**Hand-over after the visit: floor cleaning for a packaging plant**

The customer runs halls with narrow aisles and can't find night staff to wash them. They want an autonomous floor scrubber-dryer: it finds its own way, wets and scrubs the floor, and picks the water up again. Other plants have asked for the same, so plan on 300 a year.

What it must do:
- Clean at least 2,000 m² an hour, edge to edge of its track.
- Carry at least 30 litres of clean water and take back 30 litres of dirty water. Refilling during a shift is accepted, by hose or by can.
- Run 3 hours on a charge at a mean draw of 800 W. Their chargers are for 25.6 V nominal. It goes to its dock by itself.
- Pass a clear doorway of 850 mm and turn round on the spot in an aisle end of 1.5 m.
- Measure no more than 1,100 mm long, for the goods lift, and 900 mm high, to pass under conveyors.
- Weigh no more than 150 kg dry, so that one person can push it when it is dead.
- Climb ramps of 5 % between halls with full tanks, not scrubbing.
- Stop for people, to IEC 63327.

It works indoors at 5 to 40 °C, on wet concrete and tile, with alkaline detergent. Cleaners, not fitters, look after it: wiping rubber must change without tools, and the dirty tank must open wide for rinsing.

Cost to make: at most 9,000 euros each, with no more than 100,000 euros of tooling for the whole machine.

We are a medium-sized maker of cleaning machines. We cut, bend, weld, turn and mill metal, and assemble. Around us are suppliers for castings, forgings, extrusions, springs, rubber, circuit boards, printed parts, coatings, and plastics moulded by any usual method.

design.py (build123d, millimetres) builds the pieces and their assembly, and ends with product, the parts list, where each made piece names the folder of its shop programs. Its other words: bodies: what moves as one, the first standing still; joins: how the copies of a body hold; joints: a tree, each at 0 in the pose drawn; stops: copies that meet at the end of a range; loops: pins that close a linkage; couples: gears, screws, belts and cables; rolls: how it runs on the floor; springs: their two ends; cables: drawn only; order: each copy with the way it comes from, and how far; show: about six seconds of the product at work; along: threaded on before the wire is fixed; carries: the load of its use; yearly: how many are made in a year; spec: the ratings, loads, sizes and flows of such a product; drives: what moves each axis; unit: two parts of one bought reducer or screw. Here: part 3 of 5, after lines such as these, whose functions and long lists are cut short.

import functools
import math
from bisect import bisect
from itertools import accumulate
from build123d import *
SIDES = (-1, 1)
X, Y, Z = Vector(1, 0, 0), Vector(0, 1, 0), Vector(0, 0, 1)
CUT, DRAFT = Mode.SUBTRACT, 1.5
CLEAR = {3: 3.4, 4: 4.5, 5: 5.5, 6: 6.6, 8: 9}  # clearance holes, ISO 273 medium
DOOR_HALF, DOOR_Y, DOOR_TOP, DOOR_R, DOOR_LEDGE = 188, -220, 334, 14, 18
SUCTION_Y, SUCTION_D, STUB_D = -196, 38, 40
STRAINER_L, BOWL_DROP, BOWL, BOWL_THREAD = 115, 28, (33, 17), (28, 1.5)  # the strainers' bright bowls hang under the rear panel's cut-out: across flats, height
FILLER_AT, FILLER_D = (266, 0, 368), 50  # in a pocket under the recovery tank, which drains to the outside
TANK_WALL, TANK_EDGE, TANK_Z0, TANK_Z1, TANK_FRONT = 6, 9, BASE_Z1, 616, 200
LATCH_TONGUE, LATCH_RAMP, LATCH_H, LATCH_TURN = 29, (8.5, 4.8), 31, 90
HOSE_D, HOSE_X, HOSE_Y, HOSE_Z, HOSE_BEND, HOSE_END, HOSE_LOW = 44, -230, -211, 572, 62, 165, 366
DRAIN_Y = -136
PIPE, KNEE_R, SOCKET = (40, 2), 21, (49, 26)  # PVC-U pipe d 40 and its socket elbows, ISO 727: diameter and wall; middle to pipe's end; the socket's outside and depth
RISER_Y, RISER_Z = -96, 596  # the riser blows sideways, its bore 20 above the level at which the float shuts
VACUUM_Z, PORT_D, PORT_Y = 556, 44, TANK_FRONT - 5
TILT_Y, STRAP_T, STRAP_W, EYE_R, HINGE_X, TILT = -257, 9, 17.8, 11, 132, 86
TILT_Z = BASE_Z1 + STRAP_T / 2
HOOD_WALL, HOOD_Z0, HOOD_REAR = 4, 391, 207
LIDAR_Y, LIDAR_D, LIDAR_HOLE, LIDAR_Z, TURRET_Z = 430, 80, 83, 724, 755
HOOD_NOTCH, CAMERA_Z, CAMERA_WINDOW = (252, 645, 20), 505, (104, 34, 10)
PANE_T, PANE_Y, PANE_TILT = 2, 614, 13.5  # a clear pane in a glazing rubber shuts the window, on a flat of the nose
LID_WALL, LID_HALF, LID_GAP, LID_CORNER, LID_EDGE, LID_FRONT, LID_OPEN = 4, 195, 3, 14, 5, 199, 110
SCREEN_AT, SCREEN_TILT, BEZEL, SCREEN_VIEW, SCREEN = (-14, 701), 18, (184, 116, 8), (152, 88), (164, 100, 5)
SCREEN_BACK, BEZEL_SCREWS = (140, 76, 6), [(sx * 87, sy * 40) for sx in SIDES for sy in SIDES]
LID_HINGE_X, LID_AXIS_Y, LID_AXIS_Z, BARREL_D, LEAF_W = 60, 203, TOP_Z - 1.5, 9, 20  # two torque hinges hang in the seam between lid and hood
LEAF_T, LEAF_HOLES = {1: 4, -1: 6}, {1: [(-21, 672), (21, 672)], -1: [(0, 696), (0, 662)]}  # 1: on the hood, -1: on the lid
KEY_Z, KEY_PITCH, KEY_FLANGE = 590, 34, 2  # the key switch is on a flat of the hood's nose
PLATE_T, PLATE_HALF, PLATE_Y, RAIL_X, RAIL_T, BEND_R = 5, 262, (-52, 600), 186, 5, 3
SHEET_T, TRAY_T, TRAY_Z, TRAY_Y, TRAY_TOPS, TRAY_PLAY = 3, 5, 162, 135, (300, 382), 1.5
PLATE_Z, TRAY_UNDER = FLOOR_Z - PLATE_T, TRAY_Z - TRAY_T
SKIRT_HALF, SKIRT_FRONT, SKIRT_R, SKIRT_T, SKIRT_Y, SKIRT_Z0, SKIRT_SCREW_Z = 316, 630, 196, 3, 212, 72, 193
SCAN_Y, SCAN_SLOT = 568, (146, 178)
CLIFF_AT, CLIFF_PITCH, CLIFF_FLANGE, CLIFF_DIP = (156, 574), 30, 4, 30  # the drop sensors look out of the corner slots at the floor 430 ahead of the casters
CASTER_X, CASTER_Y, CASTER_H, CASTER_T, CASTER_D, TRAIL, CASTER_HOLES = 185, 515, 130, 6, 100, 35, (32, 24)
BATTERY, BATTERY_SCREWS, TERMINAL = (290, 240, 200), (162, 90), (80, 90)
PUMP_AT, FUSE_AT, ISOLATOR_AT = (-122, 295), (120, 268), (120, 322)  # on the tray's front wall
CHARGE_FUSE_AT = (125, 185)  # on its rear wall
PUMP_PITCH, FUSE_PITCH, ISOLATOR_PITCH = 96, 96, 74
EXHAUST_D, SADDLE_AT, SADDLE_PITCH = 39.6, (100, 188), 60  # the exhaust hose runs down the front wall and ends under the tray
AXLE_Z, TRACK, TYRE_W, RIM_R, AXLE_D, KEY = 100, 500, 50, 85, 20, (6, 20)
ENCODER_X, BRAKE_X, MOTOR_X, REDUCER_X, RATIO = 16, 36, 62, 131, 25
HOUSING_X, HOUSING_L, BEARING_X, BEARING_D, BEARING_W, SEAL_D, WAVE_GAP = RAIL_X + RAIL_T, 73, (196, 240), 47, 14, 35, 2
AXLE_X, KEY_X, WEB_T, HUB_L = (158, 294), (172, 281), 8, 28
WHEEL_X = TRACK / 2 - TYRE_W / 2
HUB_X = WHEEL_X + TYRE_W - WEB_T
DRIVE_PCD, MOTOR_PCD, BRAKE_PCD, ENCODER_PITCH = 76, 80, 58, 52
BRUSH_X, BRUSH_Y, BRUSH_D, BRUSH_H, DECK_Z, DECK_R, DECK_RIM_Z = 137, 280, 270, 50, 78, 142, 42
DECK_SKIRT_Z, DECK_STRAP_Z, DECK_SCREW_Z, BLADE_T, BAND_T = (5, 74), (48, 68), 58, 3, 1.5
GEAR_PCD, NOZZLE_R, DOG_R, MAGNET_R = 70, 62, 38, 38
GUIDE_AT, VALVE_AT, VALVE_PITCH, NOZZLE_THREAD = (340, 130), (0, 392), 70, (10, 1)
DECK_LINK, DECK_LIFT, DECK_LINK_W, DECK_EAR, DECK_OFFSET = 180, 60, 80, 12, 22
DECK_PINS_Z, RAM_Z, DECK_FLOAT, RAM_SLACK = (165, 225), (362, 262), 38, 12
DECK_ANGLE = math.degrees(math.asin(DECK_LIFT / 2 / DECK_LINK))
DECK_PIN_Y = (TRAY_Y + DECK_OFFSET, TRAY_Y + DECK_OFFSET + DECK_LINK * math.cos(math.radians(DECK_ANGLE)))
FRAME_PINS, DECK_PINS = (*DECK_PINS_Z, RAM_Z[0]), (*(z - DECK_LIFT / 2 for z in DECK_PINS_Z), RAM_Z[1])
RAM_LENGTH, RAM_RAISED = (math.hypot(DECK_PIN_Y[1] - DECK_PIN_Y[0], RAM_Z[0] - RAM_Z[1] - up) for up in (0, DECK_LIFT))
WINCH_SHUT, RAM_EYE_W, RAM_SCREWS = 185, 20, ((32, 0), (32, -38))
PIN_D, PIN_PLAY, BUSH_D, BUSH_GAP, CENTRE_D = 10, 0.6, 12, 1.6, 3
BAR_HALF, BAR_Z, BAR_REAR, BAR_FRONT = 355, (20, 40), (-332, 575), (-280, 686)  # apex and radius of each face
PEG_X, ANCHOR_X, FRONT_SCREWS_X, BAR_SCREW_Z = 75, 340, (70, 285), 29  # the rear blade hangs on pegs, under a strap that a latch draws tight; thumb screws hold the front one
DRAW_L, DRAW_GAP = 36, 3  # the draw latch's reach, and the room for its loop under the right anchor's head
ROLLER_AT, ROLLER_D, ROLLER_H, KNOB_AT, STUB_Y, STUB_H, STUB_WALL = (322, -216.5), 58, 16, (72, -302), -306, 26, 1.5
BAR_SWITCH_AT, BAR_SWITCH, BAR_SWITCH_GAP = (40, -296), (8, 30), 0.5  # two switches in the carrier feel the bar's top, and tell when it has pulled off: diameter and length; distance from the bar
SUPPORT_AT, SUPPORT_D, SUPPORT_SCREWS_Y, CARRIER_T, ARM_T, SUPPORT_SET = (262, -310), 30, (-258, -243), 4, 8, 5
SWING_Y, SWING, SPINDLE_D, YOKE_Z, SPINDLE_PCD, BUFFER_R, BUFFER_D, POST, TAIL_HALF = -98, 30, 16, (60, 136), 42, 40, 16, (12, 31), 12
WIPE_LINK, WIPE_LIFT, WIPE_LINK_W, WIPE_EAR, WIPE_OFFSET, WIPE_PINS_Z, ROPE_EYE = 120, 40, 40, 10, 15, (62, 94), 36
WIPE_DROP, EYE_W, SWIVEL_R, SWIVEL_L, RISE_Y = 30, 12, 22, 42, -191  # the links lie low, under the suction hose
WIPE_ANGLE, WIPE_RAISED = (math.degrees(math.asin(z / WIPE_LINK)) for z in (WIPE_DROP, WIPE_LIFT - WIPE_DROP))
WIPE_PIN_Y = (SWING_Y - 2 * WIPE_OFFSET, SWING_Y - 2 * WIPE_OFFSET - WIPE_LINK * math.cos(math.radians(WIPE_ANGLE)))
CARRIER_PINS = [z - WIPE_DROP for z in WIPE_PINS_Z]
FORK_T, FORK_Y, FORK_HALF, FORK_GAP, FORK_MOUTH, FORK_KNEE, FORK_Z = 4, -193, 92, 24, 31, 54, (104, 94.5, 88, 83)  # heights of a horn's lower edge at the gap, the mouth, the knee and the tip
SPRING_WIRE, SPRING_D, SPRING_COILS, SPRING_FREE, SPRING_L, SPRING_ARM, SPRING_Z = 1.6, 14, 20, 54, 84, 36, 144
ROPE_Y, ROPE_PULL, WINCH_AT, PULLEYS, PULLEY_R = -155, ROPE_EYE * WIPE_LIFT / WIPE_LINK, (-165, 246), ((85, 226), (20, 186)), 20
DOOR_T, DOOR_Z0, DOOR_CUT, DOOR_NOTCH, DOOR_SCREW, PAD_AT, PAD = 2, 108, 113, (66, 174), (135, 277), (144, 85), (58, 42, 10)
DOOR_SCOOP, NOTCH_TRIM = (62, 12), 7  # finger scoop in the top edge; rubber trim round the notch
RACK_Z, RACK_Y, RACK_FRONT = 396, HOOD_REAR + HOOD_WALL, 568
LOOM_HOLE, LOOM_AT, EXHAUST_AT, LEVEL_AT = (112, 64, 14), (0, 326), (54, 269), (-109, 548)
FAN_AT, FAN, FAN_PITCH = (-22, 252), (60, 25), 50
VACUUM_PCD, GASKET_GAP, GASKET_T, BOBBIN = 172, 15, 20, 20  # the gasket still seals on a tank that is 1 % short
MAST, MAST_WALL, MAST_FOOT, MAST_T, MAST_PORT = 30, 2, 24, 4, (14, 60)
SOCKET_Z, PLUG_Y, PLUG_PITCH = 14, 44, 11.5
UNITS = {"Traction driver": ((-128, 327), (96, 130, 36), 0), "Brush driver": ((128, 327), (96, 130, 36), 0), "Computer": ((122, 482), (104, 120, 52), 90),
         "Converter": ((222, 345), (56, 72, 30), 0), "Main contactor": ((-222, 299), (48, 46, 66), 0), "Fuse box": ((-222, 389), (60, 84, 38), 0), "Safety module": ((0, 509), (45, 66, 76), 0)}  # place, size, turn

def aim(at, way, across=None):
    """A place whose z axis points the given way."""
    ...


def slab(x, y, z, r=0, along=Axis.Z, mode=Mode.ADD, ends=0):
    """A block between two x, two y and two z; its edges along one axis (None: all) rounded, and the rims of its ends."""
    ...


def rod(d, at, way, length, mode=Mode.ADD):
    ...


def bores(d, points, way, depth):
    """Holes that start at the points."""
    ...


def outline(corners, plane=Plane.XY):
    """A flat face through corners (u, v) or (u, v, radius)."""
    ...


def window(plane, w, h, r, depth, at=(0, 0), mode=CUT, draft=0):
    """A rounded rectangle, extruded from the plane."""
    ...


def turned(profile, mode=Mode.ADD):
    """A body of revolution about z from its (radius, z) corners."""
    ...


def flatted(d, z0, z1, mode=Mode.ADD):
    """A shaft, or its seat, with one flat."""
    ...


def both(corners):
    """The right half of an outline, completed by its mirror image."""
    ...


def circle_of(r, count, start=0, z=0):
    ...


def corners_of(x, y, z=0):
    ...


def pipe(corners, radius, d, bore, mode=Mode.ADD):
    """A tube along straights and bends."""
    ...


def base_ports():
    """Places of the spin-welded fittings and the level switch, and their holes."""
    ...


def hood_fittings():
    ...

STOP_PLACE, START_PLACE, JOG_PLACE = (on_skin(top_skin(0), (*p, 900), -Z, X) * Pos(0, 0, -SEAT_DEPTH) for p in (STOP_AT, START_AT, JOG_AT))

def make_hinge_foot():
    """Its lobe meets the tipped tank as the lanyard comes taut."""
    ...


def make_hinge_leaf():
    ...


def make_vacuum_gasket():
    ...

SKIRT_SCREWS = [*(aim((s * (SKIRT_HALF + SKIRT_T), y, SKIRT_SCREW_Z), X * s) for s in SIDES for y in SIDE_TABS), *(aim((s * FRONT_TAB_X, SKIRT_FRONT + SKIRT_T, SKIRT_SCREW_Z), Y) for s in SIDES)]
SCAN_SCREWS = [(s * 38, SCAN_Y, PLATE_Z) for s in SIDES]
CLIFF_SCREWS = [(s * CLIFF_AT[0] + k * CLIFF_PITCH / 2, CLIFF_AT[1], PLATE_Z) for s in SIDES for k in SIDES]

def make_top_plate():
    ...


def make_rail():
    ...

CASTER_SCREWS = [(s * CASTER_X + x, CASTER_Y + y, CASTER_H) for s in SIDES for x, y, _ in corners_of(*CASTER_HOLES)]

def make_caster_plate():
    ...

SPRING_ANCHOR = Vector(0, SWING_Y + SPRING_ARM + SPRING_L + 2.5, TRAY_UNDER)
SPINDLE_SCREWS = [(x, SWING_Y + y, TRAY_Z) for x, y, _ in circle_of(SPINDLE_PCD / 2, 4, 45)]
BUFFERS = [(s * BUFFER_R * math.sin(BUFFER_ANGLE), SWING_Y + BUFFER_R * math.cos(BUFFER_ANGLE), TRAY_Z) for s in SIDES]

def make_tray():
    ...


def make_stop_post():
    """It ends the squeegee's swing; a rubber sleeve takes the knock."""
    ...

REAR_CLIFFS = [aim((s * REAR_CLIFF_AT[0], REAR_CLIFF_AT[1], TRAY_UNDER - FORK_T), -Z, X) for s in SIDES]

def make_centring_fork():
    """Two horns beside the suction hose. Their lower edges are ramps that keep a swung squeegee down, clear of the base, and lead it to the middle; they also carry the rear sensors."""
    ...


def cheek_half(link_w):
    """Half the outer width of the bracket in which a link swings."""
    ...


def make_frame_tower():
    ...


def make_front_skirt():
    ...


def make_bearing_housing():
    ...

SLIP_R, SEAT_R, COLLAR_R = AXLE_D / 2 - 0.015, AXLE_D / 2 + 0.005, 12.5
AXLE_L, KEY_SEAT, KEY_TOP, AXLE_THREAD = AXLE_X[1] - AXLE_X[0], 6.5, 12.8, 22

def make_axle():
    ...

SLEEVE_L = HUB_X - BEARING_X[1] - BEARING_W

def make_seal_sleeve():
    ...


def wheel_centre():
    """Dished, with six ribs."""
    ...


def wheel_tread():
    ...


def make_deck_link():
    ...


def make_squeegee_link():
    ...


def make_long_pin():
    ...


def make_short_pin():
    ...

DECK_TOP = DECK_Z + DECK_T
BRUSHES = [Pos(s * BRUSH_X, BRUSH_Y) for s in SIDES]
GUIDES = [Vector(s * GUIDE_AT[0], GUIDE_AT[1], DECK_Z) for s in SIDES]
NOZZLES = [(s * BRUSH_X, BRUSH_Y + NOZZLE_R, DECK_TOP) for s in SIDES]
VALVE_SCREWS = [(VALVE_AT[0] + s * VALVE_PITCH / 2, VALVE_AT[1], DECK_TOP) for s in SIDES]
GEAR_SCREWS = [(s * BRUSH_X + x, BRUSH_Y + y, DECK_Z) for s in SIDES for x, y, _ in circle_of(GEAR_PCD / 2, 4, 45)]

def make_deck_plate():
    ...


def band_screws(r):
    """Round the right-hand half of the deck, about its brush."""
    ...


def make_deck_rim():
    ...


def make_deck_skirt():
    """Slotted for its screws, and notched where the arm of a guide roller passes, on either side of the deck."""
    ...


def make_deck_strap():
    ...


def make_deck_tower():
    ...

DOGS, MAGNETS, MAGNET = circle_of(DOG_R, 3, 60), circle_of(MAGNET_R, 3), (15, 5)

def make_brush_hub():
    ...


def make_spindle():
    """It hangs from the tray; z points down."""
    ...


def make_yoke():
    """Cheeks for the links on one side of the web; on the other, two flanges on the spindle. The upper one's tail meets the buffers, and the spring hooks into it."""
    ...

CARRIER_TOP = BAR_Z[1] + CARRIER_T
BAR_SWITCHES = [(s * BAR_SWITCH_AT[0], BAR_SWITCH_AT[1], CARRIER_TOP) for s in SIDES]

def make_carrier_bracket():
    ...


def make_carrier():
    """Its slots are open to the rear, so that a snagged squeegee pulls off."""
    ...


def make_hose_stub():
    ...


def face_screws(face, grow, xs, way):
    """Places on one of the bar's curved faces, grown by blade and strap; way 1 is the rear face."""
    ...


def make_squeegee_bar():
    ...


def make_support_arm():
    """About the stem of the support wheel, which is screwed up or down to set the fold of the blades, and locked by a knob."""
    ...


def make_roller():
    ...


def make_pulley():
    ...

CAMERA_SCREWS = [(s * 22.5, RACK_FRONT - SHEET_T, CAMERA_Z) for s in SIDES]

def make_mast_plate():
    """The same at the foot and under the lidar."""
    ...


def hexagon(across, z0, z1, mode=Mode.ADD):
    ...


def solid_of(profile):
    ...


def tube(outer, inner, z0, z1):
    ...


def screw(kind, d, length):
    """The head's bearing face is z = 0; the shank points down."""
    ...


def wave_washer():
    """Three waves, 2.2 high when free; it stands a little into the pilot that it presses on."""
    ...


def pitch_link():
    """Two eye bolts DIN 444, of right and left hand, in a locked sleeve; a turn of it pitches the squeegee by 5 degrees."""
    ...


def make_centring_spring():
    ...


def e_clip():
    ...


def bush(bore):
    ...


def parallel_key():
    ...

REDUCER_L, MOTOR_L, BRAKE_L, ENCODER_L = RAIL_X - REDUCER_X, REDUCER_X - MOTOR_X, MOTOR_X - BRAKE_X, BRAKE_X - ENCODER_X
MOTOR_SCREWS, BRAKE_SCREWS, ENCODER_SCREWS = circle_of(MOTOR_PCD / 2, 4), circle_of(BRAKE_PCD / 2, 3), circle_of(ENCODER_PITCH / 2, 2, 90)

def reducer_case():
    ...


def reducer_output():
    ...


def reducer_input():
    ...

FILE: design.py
def motor_stator():
    with BuildPart() as case:
        turned([(5.05, 0), (34, 0), (35, 1), (35, MOTOR_L - 6), (45, MOTOR_L - 6), (45, MOTOR_L), (19.98, MOTOR_L), (19.98, MOTOR_L + 2.5), (5.05, MOTOR_L + 2.5), (5.05, MOTOR_L - 8), (20, MOTOR_L - 8), (20, 9), (5.05, 9)])
        bores(CLEAR[5], MOTOR_SCREWS, Z, MOTOR_L)
        bores(4, BRAKE_SCREWS, Z, 8)
    return case.part


def motor_rotor():
    with BuildPart() as rotor:
        rod(39, (0, 0, 9.2), Z, MOTOR_L - 17.4)
        rod(10, (0, 0, 0), Z, MOTOR_L + 3)
        flatted(10, MOTOR_L + 3, MOTOR_L + 20)
        flatted(10, 5 - BRAKE_L - ENCODER_L, 0)
    return rotor.part


def brake_body():
    with BuildPart() as brake:
        turned([(6, 0), (34, 0), (35, 1), (35, BRAKE_L), (6, BRAKE_L), (6, BRAKE_L - 2), (23.5, BRAKE_L - 2), (23.5, BRAKE_L - 8.4), (6, BRAKE_L - 8.4)])
        slab((-4, 4), (33, 58), (10, 13), 2)  # hand release
        bores(CLEAR[4], BRAKE_SCREWS, Z, BRAKE_L)
        bores(3, ENCODER_SCREWS, Z, 7)
    return brake.part


def shaft_disc(d, z0, z1):
    with BuildPart() as disc:
        rod(d, (0, 0, z0), Z, z1 - z0)
        flatted(10, z0, z1, CUT)
    return disc.part


def encoder_body():
    with BuildPart() as encoder:
        rod(42, (0, 0, 0), Z, ENCODER_L)
        window(Plane.XY.offset(ENCODER_L - 2), 10, ENCODER_PITCH + 10, 5, 2, mode=Mode.ADD)
        rod(36, (0, 0, 3), Z, 12, CUT)
        rod(11, (0, 0, 3), Z, ENCODER_L, CUT)
        bores(CLEAR[3], ENCODER_SCREWS, Z, ENCODER_L)
    return encoder.part


def caster_mount():
    with BuildPart() as mount:
        window(Plane.XY.offset(-3), 2 * CASTER_HOLES[0] + 18, 2 * CASTER_HOLES[1] + 18, 8, 3, mode=Mode.ADD)
        turned([(0, -3), (29, -3), (29, -11), (8, -11), (8, -19.2), (13, -19.2), (13, -23), (0, -23)])
        bores(CLEAR[6], corners_of(*CASTER_HOLES), -Z, 3)
    return mount.part


def caster_fork():
    axle = CASTER_D / 2 - CASTER_H
    with BuildPart() as fork:
        turned([(8.05, -11.1), (29, -11.1), (29, -19), (8.05, -19)])
        for s in SIDES:
            extrude(outline([(20, -18), (-20, -18), (-TRAIL - 14, axle + 6, 12), (-TRAIL - 4, axle - 14, 10), (-TRAIL + 16, axle - 4, 12)], Plane.YZ.offset(s * 17)), 3, dir=X * s)
        rod(12, (-23, -TRAIL, axle), X, 46)
    return fork.part


def plain_wheel(d, width, bore):
    return solid_of([(bore / 2, -width / 2), (0.16 * d + bore / 2, -width / 2), (0.2 * d + bore / 4, -width / 3), (0.33 * d, -width / 3), (0.37 * d, -width / 2), (d / 2, -width / 2, d / 16), (d / 2, width / 2, d / 16),
                     (0.37 * d, width / 2), (0.33 * d, width / 3), (0.2 * d + bore / 4, width / 3), (0.16 * d + bore / 2, width / 2), (bore / 2, width / 2)] if d > 50 else
                    [(bore / 2, -width / 2), (d / 2, -width / 2, 3), (d / 2, width / 2, 3), (bore / 2, width / 2)])


def support_fork():
    axle = SUPPORT_D / 2 - BAR_Z[1]
    with BuildPart() as fork:
        slab((-10, 10), (-11, 11), (-SUPPORT_SET - 3, -SUPPORT_SET))
        for s in SIDES:
            extrude(outline([(11, -SUPPORT_SET - 2), (-11, -SUPPORT_SET - 2), (-6, axle - 6, 5), (6, axle - 6, 5)], Plane.YZ.offset(s * 7.5)), 2.5, dir=X * s)
        rod(5, (-11, 0, axle), X, 22)
        rod(8, (0, 0, -SUPPORT_SET), Z, 25)
    return fork.part


def gear_motor():
    """On the deck plate's top; the pilot stands in its hole."""
    with BuildPart() as motor:
        turned([(12.55, -SHEET_T), (20, -SHEET_T), (20, 0), (45, 0), (45, 58), (41, 62), (41, 160), (36, 164), (36, 178, 4), (0, 178), (0, 40), (18, 40), (18, 19.8), (12.55, 19.8)])
        bores(6, circle_of(GEAR_PCD / 2, 4, 45), Z, 14)
    return motor.part


def gear_shaft():
    end = BRUSH_H + 0.5 - DECK_TOP
    with BuildPart() as shaft:
        turned([(4, end), (SLIP_R, end), (SLIP_R, end + 23.5), (12.5, end + 23.5), (12.5, 20), (17.9, 20), (17.9, 39.8), (0, 39.8), (0, end + 19), (4, end + 19)])
        window(Plane.YZ.offset(KEY_SEAT), KEY[0], KEY[1], 3, KEY[0], at=(0, end + 11.5), mode=Mode.ADD)
    return shaft.part


def disc_brush():
    with BuildPart() as brush:
        turned([(20, BRUSH_H - 14), (72, BRUSH_H - 14), (68, 0), (BRUSH_D / 2, 0), (122, BRUSH_H - 14), (125, BRUSH_H - 14), (125, BRUSH_H), (72, BRUSH_H), (69, BRUSH_H - 5), (55, BRUSH_H - 5), (52, BRUSH_H), (20, BRUSH_H)])
        with PolarLocations(106, 24):  # gaps between the rows of tufts
            Box(80, 3, 2 * (BRUSH_H - 15), mode=CUT)
        bores(14, DOGS, Z, BRUSH_H)
        bores(10, circle_of(NOZZLE_R, 6, 30), Z, BRUSH_H)
    return brush.part


def nozzle():
    with BuildPart() as part:
        turned([(0, -12), (5, -12), (5, 0), (0, 0)])
        hexagon(14, 0, 6)
        rod(9, (0, 0, 6), Z, 18)
        rod(6, (0, 0, -12), Z, 36, CUT)
    return part.part


def ram_case(shut, stroke):
    """A linear actuator about its rear eye: x along the rod, y along the pin."""
    with BuildPart() as case:
        slab((-10, 26), (-RAM_EYE_W / 2, RAM_EYE_W / 2), (-10, 10), 6, Axis.Y)
        slab((24, 50), (-20, 20), (-58, 18), 9, Axis.X)
        rod(30, (50, 0, 0), X, shut - 70)
        rod(38, (50, 0, -38), X, 74)
        rod(24, (shut - 110, 0, 0), X, stroke + 8, CUT)
        rod(20.1, (shut - 110, 0, 0), X, 110, CUT)
        rod(PIN_D + 0.05, (0, -20, 0), Y, 40, CUT)
        bores(5, [(x, 20, z) for x, z in RAM_SCREWS], -Y, 12)
    return case.part


def ram_rod():
    with BuildPart() as part:
        rod(20, (-110, 0, 0), X, 120)
        rod(23.9, (-110, 0, 0), X, 8)
        rod(PIN_D + 0.05, (0, -20, 0), Y, 40, CUT)
    return part.part


def battery():
    (w, d, h), (x, y) = BATTERY, BATTERY_SCREWS
    with BuildPart() as pack:
        slab((-w / 2, w / 2), (-d / 2, d / 2), (6, 6 + h), 8)
        for s in SIDES:
            slab((s * (w / 2 - 20), s * (w / 2)), (-d / 2 + 10, d / 2 - 10), (0, 6))
            for k in SIDES:
                slab((s * (w / 2 - 10), s * (x + 12)), (k * y - 15, k * y + 15), (0, 3), 5)
            rod(22, (s * TERMINAL[0], TERMINAL[1], h + 6), Z, 5)
            rod(8, (s * TERMINAL[0], TERMINAL[1], h + 11), Z, 7)  # M8 terminals
            slab((s * 95 - 10, s * 95 + 10), (-70, 30), (h + 6, h + 14), 3, Axis.X)
        bores(CLEAR[6], corners_of(x, y), Z, 3)
    return pack.part


def wall_foot(pitch, high):
    window(Plane.XY, pitch + 14, high, 5, 3, mode=Mode.ADD)
    bores(CLEAR[5], [(s * pitch / 2, 0, 0) for s in SIDES], Z, 3)


def pump():
    with BuildPart() as part:
        wall_foot(PUMP_PITCH, 50)
        slab((-18, 18), (-22, 22), (3, 14))
        rod(48, (0, -12, 33), Y, 68)
        slab((-28, 28), (-50, -12), (5, 61), 10, Axis.Y)
        for s in SIDES:
            rod(8, (s * 14, -62, 40), Y, 14)
    return part.part


def water_valve():
    with BuildPart() as part:
        wall_foot(VALVE_PITCH, 26)
        slab((-16, 16), (-14, 14), (3, 42), 4)
        rod(30, (0, 14, 24), Y, 26)
        rod(8, (-28, 7, 32), X, 56)  # twin outlet
        rod(8, (-28, -7, 18), X, 20)
    return part.part


def main_fuse():
    with BuildPart() as part:
        wall_foot(FUSE_PITCH, 28)
        slab((-40, 40), (-14, 14), (3, 22), 4)
        for s in SIDES:
            rod(8, (s * 28, 0, 22), Z, 9)
    return part.part


def isolator():
    with BuildPart() as part:
        wall_foot(ISOLATOR_PITCH, 40)
        slab((-28, 28), (-20, 20), (3, 32), 8)
        rod(30, (0, 0, 32), Z, 6)
        slab((-4, 4), (-14, 14), (38, 52), 3)
        for s in SIDES:
            rod(8, (s * 22, 0, 32), Z, 7)
    return part.part


def terminal_boot():
    """It covers a terminal of the battery and its cable lug."""
    with BuildPart() as boot:
        turned([(0, 0), (14, 0), (14, 16, 4), (0, 16)])
        rod(13, (0, 0, 9), Y, 28)
        rod(21.4, (0, 0, 0), Z, 13.5, CUT)
        rod(8.2, (0, 0, 9), Y, 28, CUT)
    return boot.part


def duct_saddle():
    r = EXHAUST_D / 2 - 0.3
    with BuildPart() as saddle:
        wall_foot(SADDLE_PITCH, 14)
        for grow, mode in ((2.5, Mode.ADD), (0, CUT)):
            extrude(outline(both([(r + grow, 0), (r + grow, EXHAUST_D - 0.3 + grow, r + grow - 0.5)]), Plane.XZ), 7, both=True, mode=mode)
    return saddle.part


def boxed(name, fins=0, studs=False):
    """A cased unit on a flange with two holes, and a row of keyed sockets along each side."""
    w, length, h = UNITS[name][1]
    with BuildPart() as unit:
        window(Plane.XY, w, length + 24, 5, 3, mode=Mode.ADD)
        slab((-w / 2, w / 2), (-length / 2, length / 2), (3, h), 4)
        for k in range(fins):
            x = (k + 0.5) * (w - 8) / fins - w / 2 + 4
            slab((x - 2.2, x + 2.2), (-length / 2, length / 2), (h - 8, h), mode=CUT)
        slab((-w / 2 - 3, w / 2 + 3), (8 - length / 2, length / 2 - 8), (SOCKET_Z - 6, SOCKET_Z + 6), 2)
        if studs:
            for s in SIDES:
                rod(8, (0, s * length / 4, h), Z, 7)
        bores(CLEAR[4], [(0, s * (length / 2 + 6), 0) for s in SIDES], Z, 3)
    return unit.part


EAR_Z = BOBBIN - GASKET_GAP
VACUUM_EARS = circle_of(VACUUM_PCD / 2, 3, 90, EAR_Z)


def vacuum_motor():
    """Two-stage bypass motor, 5.7 inch; z from the fan's inlet, y down."""
    with BuildPart() as motor:
        turned([(20, 0), (72.5, 0, 8), (72.5, 62, 5), (46, 66), (46, 135), (40, 140), (40, 165, 6), (0, 165), (0, 56), (66, 56), (66, 22), (20, 22)])
        for p in VACUUM_EARS:
            extrude(outline([(60, -14), (VACUUM_PCD / 2 + 10, -9, 6), (VACUUM_PCD / 2 + 10, 9, 6), (60, 14)], Plane(origin=(0, 0, EAR_Z), x_dir=(*p[:2], 0), z_dir=Z)), 3, dir=Z)
        rod(36, (54, 20, 40), Y, 58)
        rod(30, (54, 0, 40), Y, 78, CUT)
        bores(CLEAR[5], VACUUM_EARS, Z, 3)
    return motor.part


def lidar():
    with BuildPart() as part:
        r = LIDAR_D / 2
        turned([(0, 0), (r, 0), (r, 30), (r - 1, 31), (r - 1, 58), (r, 59), (r, 66, 4), (0, 66)])
        bores(5, corners_of(MAST_FOOT, MAST_FOOT), Z, 9)
    return part.part


def scanner():
    with BuildPart() as part:
        window(Plane.XY, 88, 50, 6, 3, mode=Mode.ADD)
        slab((-28, 28), (-28, 28), (0, 32), 6)
        turned([(0, 32), (25, 32), (23, 64, 4), (0, 64)])
        bores(CLEAR[4], [(x, 0, 0) for x, _, _ in SCAN_SCREWS], Z, 3)
    return part.part


def cliff_sensor():
    """It hangs from the top plate; its window faces forward and down."""
    with BuildPart() as part:
        window(Plane.XY.offset(-CLIFF_FLANGE), CLIFF_PITCH + 10, 16, 4, CLIFF_FLANGE, mode=Mode.ADD)
        extrude(outline([(-12, 0), (14, 0), (14, -8), (14 - 16 * math.tan(math.radians(CLIFF_DIP)), -24), (-12, -24)], Plane.YZ), 9, both=True)
        bores(CLEAR[4], [(s * CLIFF_PITCH / 2, 0, 0) for s in SIDES], -Z, CLIFF_FLANGE)
    return part.part


def depth_camera():
    with BuildPart() as camera:
        window(Plane.XY, 90, 25, 12.5, 38, mode=Mode.ADD)
        bores(10, [(x, 0, 37) for x in (-30, 0, 30)], Z, 1)
        bores(3, [(x, 0, 0) for x, _, _ in CAMERA_SCREWS], Z, 6)
    return camera.part


def snap_in(hole, deep, above, wall):
    """A round part whose two barbed legs snap behind a wall; above: its outline over the wall."""
    r, catch = hole / 2 - 0.03, -wall - 0.9
    with BuildPart() as part:
        turned([(0, -deep), (r, -deep), (r, catch - 3), (r + 0.5, catch - 0.4), (r + 0.5, catch), (r, catch), (r, 0), *above, (0, above[-1][1])])
        for s in SIDES:
            slab((-hole, hole), (s * r * 0.4, s * hole), (catch - 3, catch), mode=CUT)
        rod(2 * r, (0, 0, -deep), Z, deep)
        for s in SIDES:
            slab((s * (r - 0.9), s * (r - 1.7)), (-hole, hole), (-deep, -0.5), mode=CUT)
    return part.part


def panel_part(d, deep, above):
    """A part with a threaded barrel, held by a nut behind the wall; above: its outline over the wall."""
    return solid_of([(0, -deep), (d / 2, -deep), (d / 2, 0), *above, (0, above[-1][1])])


def fan():
    side, high = FAN
    with BuildPart() as part:
        window(Plane.XY, side, side, 4, high, mode=Mode.ADD)
        rod(side - 3, (0, 0, 0), Z, high, CUT)
        rod(26, (0, 0, 0), Z, high - 2)
        with Locations((0, 0, 1.5)), PolarLocations(0, 2):
            Box(side - 2, 3, 3)
        bores(CLEAR[4], corners_of(FAN_PITCH / 2, FAN_PITCH / 2), Z, high)
    return part.part


def ring_nut(d, across, high):
    with BuildPart() as nut:
        hexagon(across, 0, high)
        rod(d, (0, 0, 0), Z, high, CUT)
    return nut.part


def jog_encoder():
    with BuildPart() as encoder:
        add(panel_part(22, 20, [(12.5, 0), (12.5, 3)]))
        turned([(0, 3), (5.02, 3), (5.02, -9.9), (7.1, -9.9), (7.1, -14.1), (0, -14.1)], CUT)
    return encoder.part


def key_switch():
    """Two screws through its flange take the key's torque."""
    with BuildPart() as switch:
        add(panel_part(19, 24, [(11, 0), (10, 3)]))
        window(Plane.XY, 23, KEY_PITCH + 9, 12, KEY_FLANGE, mode=Mode.ADD)
        slab((-5, 5), (-1, 1), (3, 8))
        slab((-11, 11), (-2.5, 2.5), (7, 24), 5, Axis.Y)
        bores(CLEAR[3], [(0, s * KEY_PITCH / 2, 0) for s in SIDES], Z, 3)
    return switch.part


def jog_shaft():
    with BuildPart() as shaft:
        turned([(0, -14), (7, -14), (7, -10), (5, -10), (5, 4), (0, 4)])
        flatted(10, 4, 15)
        rod(4, (0, 0, 15), -Z, 9, CUT)
    return shaft.part


def display():
    with BuildPart() as part:
        window(Plane.XY, *SCREEN[:2], 1, SCREEN[2], mode=Mode.ADD)
        window(Plane.XY.offset(-16), SCREEN_BACK[0] - 6, SCREEN_BACK[1] - 6, 4, 16, mode=Mode.ADD)
    return part.part


def dog(plane, r, length, start, angle, mode=Mode.ADD):
    """A sector about the plane's z axis: a stop inside a hinge or latch, or the room in which it swings."""
    add(Location(plane) * Rot(0, 0, start) * Solid.make_cylinder(r, length, angle=angle), mode=mode)


def lid_hinge(way):
    """Half of a torque hinge about its pin (x). Way 1 has two leaves on the hood, and the pin with two dogs that stop the lid; way -1 has the tapped leaf on the lid."""
    face, half, pin = (HOOD_REAR if way > 0 else LID_FRONT) - LID_AXIS_Y, LEAF_W / 2, Plane.YZ.offset(-LEAF_W / 2 - 1)
    holes = [(x, face, z - LID_AXIS_Z) for x, z in LEAF_HOLES[way]]
    with BuildPart() as leaf:
        for x, _, z in holes:
            slab((x - half, x + half), (face, face - way * LEAF_T[way]), (z - half, 0), 2, Axis.Y)
            rod(BARREL_D, (x - half - 0.45, 0, 0), X, LEAF_W + 0.9)
        rod(4 if way > 0 else 4.04, pin.origin, X, LEAF_W + 2, Mode.ADD if way > 0 else CUT)
        for start in (0, 180):
            if way > 0:
                dog(pin, 3.7, LEAF_W + 2, start, 35)
            else:
                dog(pin, 3.75, LEAF_W + 2, start - 4, 39 + LID_OPEN, CUT)
        bores(CLEAR[6] if way > 0 else 6, holes, Y * -way, LEAF_T[way])
    return leaf.part


def latch_post():
    """Its stud is screwed into the tank; its head keeps the wing on."""
    with BuildPart() as post:
        turned([(0, -12), (3, -12), (3, 0), (8, 0), (8, 1), (3, 1), (3, 8), (5, 8), (5, 10), (0, 10)])
        dog(Plane.XY, 5, 5, 0, 40)
    return post.part


def latch_wing():
    """Shut: its tongue lies along x, on the lid. A ramp on its leading side draws the lid down on the seal."""
    with BuildPart() as wing:
        turned([(0, 1.05), (9, 1.05), (9, 6), (6.5, 13, 1.5), (0, 13)])
        extrude(outline(both([(5, 12), (7.5, 21, 6), (7.5, LATCH_H, 6)]), Plane.XZ), 2.5, both=True)
        extrude(outline([(0, 1.05), (LATCH_TONGUE - 12, 1.05), (LATCH_TONGUE - 9, 0), (LATCH_TONGUE, 0, 1), (LATCH_TONGUE, 6, 1), (0, 6)], Plane.XZ.offset(5)), 5 + LATCH_RAMP[0], dir=Y)
        extrude(outline([(0, 0), (LATCH_RAMP[0], 0), LATCH_RAMP], Plane.YZ.offset(10)), LATCH_TONGUE, dir=X, mode=CUT)
        turned([(0, 0), (3.03, 0), (3.03, 7.95), (5.05, 7.95), (5.05, 10.05), (0, 10.05)], CUT)
        dog(Plane.XY, 5.05, 5.1, 0, 40 + LATCH_TURN, CUT)
    return wing.part


def charge_pad():
    with BuildPart() as pad:
        window(Plane.XY, *PAD[:2], 4, PAD[2], mode=Mode.ADD)
        chamfer(pad.edges().group_by(Axis.Z)[-1], 2)
        bores(4, [(s * 20, 0, 0) for s in SIDES], Z, 8)
    return pad.part


def safety_edge():
    with BuildPart() as edge:
        for grow, mode in ((SKIRT_T + 13, Mode.ADD), (SKIRT_T, CUT)):
            extrude(outline(both([(SKIRT_HALF + grow, 425), (SKIRT_HALF + grow, SKIRT_FRONT + grow, SKIRT_R + grow)]), Plane.XY.offset(SKIRT_Z0 + 4)), 30, dir=Z, mode=mode)
            if mode == Mode.ADD:
                fillet([e for e in edge.edges() if e.bounding_box().size.Z < 1 and e.center().Y > 426], 9)
    return edge.part


def spin_weld(hole, bore, flange, deep, neck=0):
    """A polyethylene fitting that is spun into a hole of a tank's wall."""
    top = [(flange / 2, 3), (hole / 2, 3), (hole / 2, neck), (bore / 2, neck)] if neck else [(flange / 2, 3), (bore / 2, 3)]
    return solid_of([(bore / 2, -deep), (hole / 2, -deep), (hole / 2, 0), (flange / 2, 0), *top])


G_HALF, G_ONE = (20.955, 1.814), (33.249, 2.309)  # G1/2 and G1, ISO 228


def strainer():
    """Ball valve and the head of a bowl strainer in one line; z from the tank's wall, x up."""
    with BuildPart() as part:
        rod(G_HALF[0], (0, 0, -8), Z, 11)
        hexagon(26, 3, 46)
        slab((13, 24), (-3, 3), (10, 40), 2, Axis.X)
        rod(20, (0, 0, 46), Z, STRAINER_L - 57)
        rod(34, (-BOWL_DROP, 0, STRAINER_L), X, BOWL_DROP + 16)
        rod(BOWL_THREAD[0], (-BOWL_DROP, 0, STRAINER_L), -X, 8)
        rod(8, (16, 0, STRAINER_L), X, 10)
        rod(10, (0, 0, -8), Z, STRAINER_L + 8, CUT)
        rod(22, (11, 0, STRAINER_L), -X, 50, CUT)
        rod(6, (0, 0, STRAINER_L), X, 26, CUT)
    return part.part


def strainer_bowl():
    """z points down from its rim."""
    across, high = BOWL
    with BuildPart() as bowl:
        hexagon(across, 0, high)
        turned([(0, 0), (across / 2, 0), (across / 2 + 2, 1.5), (across / 2 + 2, high - 1.5), (across / 2, high), (0, high)], Mode.INTERSECT)
        rod(BOWL_THREAD[0], (0, 0, 0), Z, high - 2, CUT)
    return bowl.part


def fill_coupling():
    """A hose nipple outside; inside, the body of the float valve, which lets the water out downward."""
    with BuildPart() as part:
        turned([(0, -62), (14, -62), (14, -8), (G_ONE[0] / 2, -8), (G_ONE[0] / 2, 3), (20, 3), (20, 7), (8, 7), (8, 13), (4, 13), (4, -26), (0, -26)])
        rod(8, (0, 0, -20), -X, 15, CUT)
    return part.part


def filler_cap():
    with BuildPart() as cap:
        turned([(FILLER_D / 2, 4), (30, 4), (30, 18, 2), (0, 18), (0, 15), (FILLER_D / 2, 15)])
        with Locations((0, 0, 4)), PolarLocations(31.5, 12):
            Cylinder(3.5, 14, align=(Align.CENTER, Align.CENTER, Align.MIN), mode=CUT)
    return cap.part


CAGE_Y = -82
BALL_AT, BALL_RISE = Vector(0, PORT_Y + CAGE_Y, VACUUM_Z - 39), 48.9  # it shuts at 37 litres


def float_valve():
    """About the tank's vacuum port: the ball rises in the cage to the seat, from which a duct leads to the port."""
    with BuildPart() as valve:
        rod(60, (0, CAGE_Y, -64), Z, 110)
        slab((-26, 26), (CAGE_Y, -26), (25, 46), 6, Axis.Y)
        slab((-26, 26), (-47, -26), (-26, 46), 6, Axis.Y)
        rod(52, (0, -8, 0), -Y, 20)
        rod(52, (0, CAGE_Y, -61), Z, 86, CUT)
        rod(32, (0, CAGE_Y, 20), Z, 12, CUT)
        slab((-22, 22), (CAGE_Y - 16, -29), (28, 43), mode=CUT)
        slab((-22, 22), (-44, -29), (-22, 40), mode=CUT)
        rod(PORT_D + 4, (0, 0, 0), -Y, 25, CUT)
        rod(38, (0, 0, 0), -Y, 32, CUT)
        with Locations((0, CAGE_Y, -16)), PolarLocations(27, 6):
            Box(10, 18, 74, mode=CUT)
    return valve.part


def edge_trim(size, sheet, inward, over, bead):
    """A profile clipped over the edge of an opening, with a bead on top."""
    w, h, r = size
    with BuildPart() as trim:
        window(Plane.XY.offset(-sheet - 1.5), w + 3, h + 3, r + 1.5, 1.5, mode=Mode.ADD)
        window(Plane.XY.offset(-sheet), *size, sheet, mode=Mode.ADD)
        window(Plane.XY, w + 2 * over, h + 2 * over, r + over, bead, mode=Mode.ADD)
        window(Plane.XY.offset(-10), w - 2 * inward, h - 2 * inward, r - inward, 10 + bead)
    return trim.part


def pane_seal():
    w, h, r = CAMERA_WINDOW
    with BuildPart() as seal:
        add(edge_trim((w + 0.8, h + 2, r), HOOD_WALL, 3, 4, PANE_T + 2))
        window(Plane.XY, w - 0.4, h - 0.4, r - 0.2, PANE_T)
    return seal.part


def loom_seal():
    """Sponge, slit to close round each cable; the slits are left out"""
    w, h, r = LOOM_HOLE
    with BuildPart() as seal:
        window(Plane.XY.offset(-1.5), w - 2, h - 2, r - 1, SHEET_T + 3, mode=Mode.ADD)
    return seal.part


def ball(d):
    with BuildPart() as part:
        Sphere(d / 2)
    return part.part


def tubing(corners, radius, d, bore):
    with BuildPart() as part:
        pipe(corners, radius, d, bore)
    return part.part


RISER_END = Vector(KNEE_R + SOCKET[1], RISER_Y, RISER_Z)
DRAIN_CUFF_Y = HOSE_Y + 48


def pipe_elbow():
    """Its sockets open toward x and z."""
    with BuildPart() as elbow:
        corners = [(KNEE_R + 1, 0, 0), (0, 0, 0), (0, 0, KNEE_R + 1)]
        pipe(corners, KNEE_R, PIPE[0] + 1, 0)
        for way in (X, Z):
            rod(SOCKET[0], way * (KNEE_R - 3), way, SOCKET[1] + 3)
        pipe(corners, KNEE_R, PIPE[0] - 5, 0, CUT)
        for way in (X, Z):
            rod(PIPE[0] + 0.1, way * KNEE_R, way, SOCKET[1], CUT)
    return elbow.part


def debris_bag():
    """A sock on the riser's mouth; it also breaks the jet."""
    out, bore = SOCKET[0] / 2 + 1.5, SOCKET[0] / 2 - 0.3
    with BuildPart() as bag:
        pipe([(-12, 0, 0), (28, 0, 0), (28, 0, -40)], 27, 2 * out, 2 * bore)
        add(Pos(28, 0, -40) * solid_of([(0, -110), (32, -110, 15), (32, -15), (out, 0), (bore, 0), (30.5, -15), (30.5, -108.5, 13.5), (0, -108.5)]))
    return bag.part


def drain_hose():
    """With a ribbed cuff at its free end."""
    end = HOSE_END - 14
    with BuildPart() as hose:
        pipe([(HOSE_X, DRAIN_CUFF_Y, HOSE_LOW), (HOSE_X, HOSE_Y, HOSE_LOW), (HOSE_X, HOSE_Y, HOSE_Z), (end, HOSE_Y, HOSE_Z)], [28, HOSE_BEND], HOSE_D, 35)
        add([aim((end, HOSE_Y, HOSE_Z), -X) * tube(HOSE_D + 2, HOSE_D - 2, *z) for z in ((0, 46), (50, 56), (60, 66))])
    return hose.part

def swivel_cuff():
    """On the stub's top; its lip holds the elbow's collar."""
    r = STUB_D / 2
    return solid_of([(r - 0.6, -20), (r + 3.5, -20), (r + 3.5, 4.5), (r - 0.9, 4.5), (r - 0.9, 3), (r + 1.1, 3), (r + 1.1, 1), (17, 1), (17, 0), (r - 0.6, 0)])


def swivel_elbow():
    """The hose screws into its socket."""
    top = 5 + SWIVEL_R
    with BuildPart() as elbow:
        pipe([(0, 0, 1.1), (0, 0, top), (0, SWIVEL_R + 2, top)], SWIVEL_R, SUCTION_D, 33)
        turned([(17, 1.1), (STUB_D / 2 + 1, 1.1), (STUB_D / 2 + 1, 2.9), (17, 2.9)])
        rod(SUCTION_D + 4, (0, SWIVEL_R + 1, top), Y, SWIVEL_L - SWIVEL_R - 1)
        rod(33, (0, SWIVEL_R + 0.5, top), Y, SWIVEL_L, CUT)
        rod(SUCTION_D, (0, SWIVEL_R + 3, top), Y, SWIVEL_L, CUT)
    return elbow.part


def notch_trim():
    (half, top), low = DOOR_NOTCH, DOOR_Z0 + 6
    with BuildPart() as trim:
        for out, inside, y, t in ((NOTCH_TRIM, -1.5, DOOR_Y + 1.5, 1.5), (0.1, -1.5, DOOR_Y, DOOR_T), (NOTCH_TRIM, -1.5, DOOR_Y - DOOR_T, 1.5)):
            extrude(outline(both([(half + inside, top + inside, 10 + inside), (half + inside, low), (half + out, low), (half + out, top + out, 10 + out)]), Plane.XZ.offset(-y)), t, dir=-Y)
    return trim.part


def drain_elbow():
    with BuildPart() as elbow:
        pipe([(0, 0, TANK_WALL), (0, 0, HOSE_LOW - TANK_Z0), (0, DRAIN_CUFF_Y - 18 - DRAIN_Y, HOSE_LOW - TANK_Z0)], 20, 36, 30)
        turned([(16, -2), (24, -2), (24, 0), (16, 0)])
    return elbow.part


# ---------------------------------------------------------------- places

def heads(points, way):
    """Screws at the points, their heads facing that way."""
    return [aim(p, way) for p in points]


def shifted(points, by):
    return [Vector(p) + by for p in points]


AXLES = [aim((0, 0, AXLE_Z), X * s, Z) for s in SIDES]
FLIP = Rot(180, 0, 0)


def on_axles(x, points=((0, 0, 0),), turn=Location()):
    return [axle * Pos(p[0], p[1], x) * turn for axle in AXLES for p in points]


DECK_LINKS = [Pos(0, DECK_PIN_Y[0], z) * Rot(-DECK_ANGLE, 0, 0) for z in DECK_PINS_Z]
WIPE_LINKS = [Pos(0, WIPE_PIN_Y[0], z) * Rot(0, 0, 180) * Rot(-WIPE_ANGLE, 0, 0) for z in WIPE_PINS_Z]
LONG_PINS = [(y, z) for y, heights in zip(DECK_PIN_Y, (FRAME_PINS, DECK_PINS)) for z in heights]
SHORT_PINS = [(y, z) for y, heights in zip(WIPE_PIN_Y, (WIPE_PINS_Z, CARRIER_PINS)) for z in heights]
LONG_HALF, SHORT_HALF = cheek_half(DECK_LINK_W), cheek_half(WIPE_LINK_W)
PIN_PLACES = [*(aim((-LONG_HALF, y, z), X, Z) for y, z in LONG_PINS), *(aim((-SHORT_HALF, y, z), X, Z) for y, z in SHORT_PINS),
              *(aim((s * (HINGE_X + SHORT_HALF), TILT_Y, TILT_Z), X * -s, -Z) for s in SIDES)]
RAM_EYES = Vector(0, DECK_PIN_Y[0], RAM_Z[0]), Vector(0, DECK_PIN_Y[1], RAM_Z[1])
RAM_WAY = (RAM_EYES[1] - RAM_EYES[0]).normalized()
WINCH = Vector(WINCH_AT[0], ROPE_Y, WINCH_AT[1])
WINCH_EYE = WINCH + X * (WINCH_SHUT + ROPE_PULL)
CASTERS = [Vector(s * CASTER_X, CASTER_Y, CASTER_H) for s in SIDES]
CASTER_HUBS = shifted(CASTERS, Vector(0, -TRAIL, CASTER_D / 2 - CASTER_H))
SUPPORTS = [Vector(s * SUPPORT_AT[0], SUPPORT_AT[1], BAR_Z[1]) for s in SIDES]
SUPPORT_HUBS = shifted(SUPPORTS, Z * (SUPPORT_D / 2 - BAR_Z[1]))
DECK_HALVES = [at * Rot(0, 0, 90 - 90 * s) for at, s in zip(BRUSHES, SIDES)]
BULKHEAD_Y, VACUUM_PLACE = RACK_Y + SHEET_T, aim((0, RACK_Y + SHEET_T + GASKET_GAP, VACUUM_Z), Y, X)
THUMB_SCREWS = face_screws(BAR_FRONT, BLADE_T + BAND_T + 0.1, FRONT_SCREWS_X, -1)  # their heads bear on the hollow strap with their rims
ANCHORS = [face_screws(BAR_REAR, BLADE_T + BAND_T + gap, [ANCHOR_X], 1)[k] for k, gap in enumerate((0, DRAW_GAP))]
STRAP_R = BAR_REAR[1] + BLADE_T + BAND_T
DRAW_PLACE = Pos(0, sum(BAR_REAR), BAR_SCREW_Z) * Rot(0, 0, math.degrees(math.asin(ANCHOR_X / BAR_REAR[1]) - DRAW_L / STRAP_R)) * aim((0, -STRAP_R, 0), -Y, X)


def on_wall(at):
    return aim((at[0], TRAY_Y, at[1]), Y, -X)


CHARGE_FUSE_PLACE = aim((CHARGE_FUSE_AT[0], -TRAY_Y, CHARGE_FUSE_AT[1]), -Y, X)
LIVE_STUDS = [at * Pos(s * x, 0, z) for at, x, z in ((on_wall(FUSE_AT), 28, 22), (on_wall(ISOLATOR_AT), 22, 32), (CHARGE_FUSE_PLACE, 28, 22)) for s in SIDES]
OUTLETS = [base_ports()[f"{hand} outlet"][0] * Pos(0, 0, STRAINER_L) for hand in ("left", "right")]
SWIVEL_AT, SPRING_AT = Vector(0, STUB_Y, CARRIER_TOP + STUB_H), Vector(0, SWING_Y + SPRING_ARM, SPRING_Z)
EXHAUST_WAY = [(*EXHAUST_AT, VACUUM_Z - 66), (*EXHAUST_AT, 345), (68, 215, 255), (SADDLE_AT[0], TRAY_Y + EXHAUST_D / 2, SADDLE_AT[1] + 30), (SADDLE_AT[0], TRAY_Y + EXHAUST_D / 2, TRAY_UNDER - 1)]
CONTROLS = {"Stop": (STOP_PLACE, 16, 30), "Start": (START_PLACE, 12, 18), "Jog": (JOG_PLACE, 22, 20)}  # place, thread, length of the barrel


def panel_nut(name):
    place, d, _ = CONTROLS[name]
    return place * Pos(0, 0, -LID_WALL) * FLIP * Rot(0, 0, 30) * ring_nut(d, d + 3, 3)


if __name__ == "__main__":
    port, fitting = {name: at for name, (at, _) in base_ports().items()}, hood_fittings()
    here = Location()
    rail, housing, axle, sleeve, wheel, tyre = make_rail(), make_bearing_housing(), make_axle(), make_seal_sleeve(), wheel_centre(), wheel_tread()
    deck_link, long_pin, short_pin, brush_hub = make_deck_link(), make_long_pin(), make_short_pin(), make_brush_hub()
    rim, skirt, deck_strap, roller, pulley, arm = make_deck_rim(), make_deck_skirt(), make_deck_strap(), make_roller(), make_pulley(), make_support_arm()
    foot, leaf, mast_plate, vacuum_gasket = make_hinge_foot(), make_hinge_leaf(), make_mast_plate(), make_vacuum_gasket()

    def copies(piece, places):
        return [at * piece for at in places]

    def at_points(piece, points):
        return [Pos(p) * piece for p in points]

    assembly = Compound(children=[
        here * make_top_plate(),  # Top plate-1
        *at_points(rail, [(-RAIL_X - RAIL_T, 0, 0), (RAIL_X, 0, 0)]),  # Rail
        here * make_tray(),  # Battery tray-1
        here * make_caster_plate(),  # Caster plate-1
        Pos(0, TRAY_Y) * make_frame_tower(),  # Frame tower-1
        here * make_front_skirt(),  # Front skirt-1
        here * safety_edge(),  # Safety edge-1
        *copies(screw("button", 5, 8), SKIRT_SCREWS),  # Skirt screw
        aim((0, SCAN_Y, PLATE_Z), -Z, X) * scanner(),  # Low lidar-1
        *copies(tube(9, 4.3, 0, 0.8), heads(shifted(SCAN_SCREWS, Z * -3), -Z)),  # Low lidar washer
        *copies(screw("cap", 4, 8), heads(shifted(SCAN_SCREWS, Z * -3.8), -Z)),  # Low lidar screw
        *at_points(cliff_sensor(), [(s * CLIFF_AT[0], CLIFF_AT[1], PLATE_Z) for s in SIDES]),  # Front cliff sensor
        *copies(screw("cap", 4, 8), heads(shifted(CLIFF_SCREWS, Z * -CLIFF_FLANGE), -Z)),  # Cliff sensor screw
        *at_points(caster_mount(), CASTERS),  # Caster mount
        *at_points(caster_fork(), CASTERS),  # Caster fork
        *copies(plain_wheel(CASTER_D, 33.6, 12.1), heads(CASTER_HUBS, X)),  # Caster wheel
        *copies(screw("cap", 6, 10), heads(shifted(CASTER_SCREWS, Z * -3), -Z)),  # Caster screw

        *copies(reducer_case(), on_axles(REDUCER_X)),  # Reducer case
        *copies(reducer_output(), on_axles(REDUCER_X)),  # Reducer output
        *copies(reducer_input(), on_axles(REDUCER_X)),  # Reducer input
        *copies(motor_stator(), on_axles(MOTOR_X)),  # Motor stator
        *copies(motor_rotor(), on_axles(MOTOR_X)),  # Motor rotor
        *copies(screw("cap", 5, 14), on_axles(REDUCER_X - 6, MOTOR_SCREWS, FLIP)),  # Motor screw
        *copies(brake_body(), on_axles(BRAKE_X)),  # Brake
        *copies(shaft_disc(46, BRAKE_L - 8.2, BRAKE_L - 2.2), on_axles(BRAKE_X)),  # Brake disc
        *copies(screw("cap", 4, 32), on_axles(BRAKE_X, BRAKE_SCREWS, FLIP)),  # Brake screw
        *copies(encoder_body(), on_axles(ENCODER_X)),  # Encoder
        *copies(shaft_disc(35, 6, 14), on_axles(ENCODER_X)),  # Encoder disc
        *copies(screw("cap", 3, 8), on_axles(BRAKE_X - 2, ENCODER_SCREWS, FLIP)),  # Encoder screw
        *copies(housing, on_axles(HOUSING_X)),  # Bearing housing
        *copies(screw("cap", 6, 25), on_axles(HOUSING_X + 8, circle_of(DRIVE_PCD / 2, 4, 45))),  # Housing screw
        *copies(axle, on_axles(AXLE_X[0])),  # Axle
        *copies(tube(28.6, AXLE_D, 0, BEARING_W), [at * Pos(0, 0, x) for at in AXLES for x in BEARING_X]),  # Inner ring
        *copies(tube(BEARING_D, 29, 0, BEARING_W), [at * Pos(0, 0, x) for at in AXLES for x in BEARING_X]),  # Outer ring
        *copies(wave_washer(), on_axles(BEARING_X[0])),  # Wave washer
        *copies(parallel_key(), [at * Pos(0, 0, x) for at in AXLES for x in KEY_X]),  # Key
        *copies(sleeve, on_axles(HUB_X - SLEEVE_L)),  # Seal sleeve
        *copies(solid_of([(COLLAR_R - 0.3, 4), (15, 1), (15, 0), (SEAL_D / 2 + 0.12, 0), (SEAL_D / 2 + 0.12, 7), (COLLAR_R, 7)]), on_axles(HOUSING_X + HOUSING_L - 7.5)),  # Lip seal
        *copies(wheel, on_axles(WHEEL_X)),  # Wheel
        *copies(tyre, on_axles(WHEEL_X)),  # Tyre
        *copies(tube(30, 8.4, 0, 2.5), [*on_axles(HUB_X + HUB_L), *(at * Pos(0, 0, BRUSH_H - 2.5) for at in BRUSHES), Pos(0, SWING_Y, YOKE_Z[0] - BUSH_GAP - 2.5)]),  # End washer
        *copies(screw("button", 8, 16), [*on_axles(HUB_X + HUB_L + 2.5), *(at * Pos(0, 0, BRUSH_H - 2.5) * FLIP for at in BRUSHES), Pos(0, SWING_Y, YOKE_Z[0] - BUSH_GAP - 2.5) * FLIP]),  # End screw

        here * make_deck_plate(),  # Deck plate-1
        *copies(rim, DECK_HALVES),  # Deck rim
        Pos(0, DECK_PIN_Y[1] + DECK_OFFSET) * Rot(0, 0, 180) * make_deck_tower(),  # Deck tower-1
        *copies(skirt, DECK_HALVES),  # Deck skirt
        *copies(deck_strap, DECK_HALVES),  # Deck strap
        *copies(screw("button", 5, 10), [half * at for half in DECK_HALVES for at in band_screws(DECK_R + BLADE_T + BAND_T)]),  # Deck strap screw
        *copies(gear_motor(), [at * Pos(0, 0, DECK_TOP) for at in BRUSHES]),  # Brush motor
        *copies(gear_shaft(), [at * Pos(0, 0, DECK_TOP) for at in BRUSHES]),  # Brush shaft
        *copies(screw("button", 6, 16), heads(GEAR_SCREWS, -Z)),  # Brush motor screw
        *copies(brush_hub, [at * Pos(0, 0, BRUSH_H) for at in BRUSHES]),  # Brush hub
        *copies(screw("cap", 8, 10), [at * Pos(x, y, BRUSH_H) * FLIP for at in BRUSHES for x, y, _ in DOGS]),  # Dog screw
        *copies(tube(MAGNET[0], 0, 0, MAGNET[1]), [at * Pos(x, y, BRUSH_H) for at in BRUSHES for x, y, _ in MAGNETS]),  # Magnet
        *copies(disc_brush(), BRUSHES),  # Brush
        *at_points(nozzle(), NOZZLES),  # Nozzle
        Pos(*VALVE_AT, DECK_TOP) * water_valve(),  # Water valve-1
        *at_points(screw("button", 5, 8), shifted(VALVE_SCREWS, Z * 3)),  # Valve screw
        *at_points(roller, shifted(GUIDES, Z * (0.2 - ROLLER_H))),  # Guide roller
        *copies(deck_link, DECK_LINKS),  # Deck link
        WIPE_LINKS[1] * make_squeegee_link(),  # Squeegee link-1
        WIPE_LINKS[0] * Rot(-90, 0, 0) * pitch_link(),  # Pitch link-1
        *copies(tube(16, PIN_D + 0.2, EYE_W / 2 + 0.1, SHORT_HALF - SHEET_T - 0.4), [aim((0, *SHORT_PINS[k]), X * s) for k in (0, 2) for s in SIDES]),  # Link spacer
        *copies(bush(PIN_D), [at * aim((s * (w / 2 + SHEET_T), y, 0), X * s) for links, w, length in ((DECK_LINKS, DECK_LINK_W, DECK_LINK), (WIPE_LINKS[1:], WIPE_LINK_W, WIPE_LINK)) for at in links for y in (0, length) for s in SIDES]),  # Link bush
        *copies(long_pin, PIN_PLACES[:6]),  # Long pin
        *copies(short_pin, PIN_PLACES[6:]),  # Short pin
        *copies(e_clip(), [at * Pos(0, 0, 2 * (LONG_HALF if k < 6 else SHORT_HALF) + PIN_PLAY + 0.05) * Rot(0, 0, 90) for k, at in enumerate(PIN_PLACES)]),  # Pin clip
        aim(RAM_EYES[0], X.cross(RAM_WAY), RAM_WAY) * ram_case(RAM_RAISED, RAM_LENGTH - RAM_RAISED + RAM_SLACK),  # Deck actuator-1
        aim(RAM_EYES[1], X.cross(RAM_WAY), RAM_WAY) * ram_rod(),  # Deck actuator rod-1
        *copies(tube(16, PIN_D + 0.2, RAM_EYE_W / 2 + 0.1, LONG_HALF - SHEET_T - 0.4), [aim(eye, X * s) for eye in RAM_EYES for s in SIDES]),  # Actuator spacer

        aim((0, SWING_Y, TRAY_UNDER), -Z, X) * make_spindle(),  # Spindle-1
        *at_points(screw("button", 6, 12), SPINDLE_SCREWS),  # Spindle screw
        *at_points(make_stop_post(), shifted(BUFFERS, Z * -POST[1])),  # Stop post
        *at_points(tube(BUFFER_D, POST[0] - 0.5, 0, 20), shifted(BUFFERS, Z * -POST[1])),  # Buffer
        Pos(0, SWING_Y - WIPE_OFFSET) * Rot(0, 0, 180) * make_yoke(),  # Yoke-1
        *copies(bush(SPINDLE_D), [aim((0, SWING_Y, z), Z * s) for z, s in zip(YOKE_Z, SIDES)]),  # Yoke bush
        here * make_centring_fork(),  # Centring fork-1
        *copies(snap_in(18, 16, [(12, 0), (11, 2.5)], FORK_T), REAR_CLIFFS),  # Rear cliff sensor
        aim(SPRING_AT, Y) * make_centring_spring(),  # Centring spring-1
        aim(SPRING_ANCHOR - Z * 20, -Z) * screw("cap", 5, 25),  # Spring screw-1
        here * make_carrier(),  # Carrier-1
        Pos(0, WIPE_PIN_Y[1] - WIPE_OFFSET) * make_carrier_bracket(),  # Carrier bracket-1
        Pos(0, STUB_Y, CARRIER_TOP) * make_hose_stub(),  # Hose stub-1
        *at_points(tube(BAR_SWITCH[0], 0, 0, BAR_SWITCH[1]), shifted(BAR_SWITCHES, Z * (BAR_SWITCH_GAP - CARRIER_T))),  # Bar switch
        Pos(SWIVEL_AT) * swivel_cuff(),  # Swivel cuff-1
        Pos(SWIVEL_AT) * swivel_elbow(),  # Swivel elbow-1
        here * make_squeegee_bar(),  # Squeegee bar-1
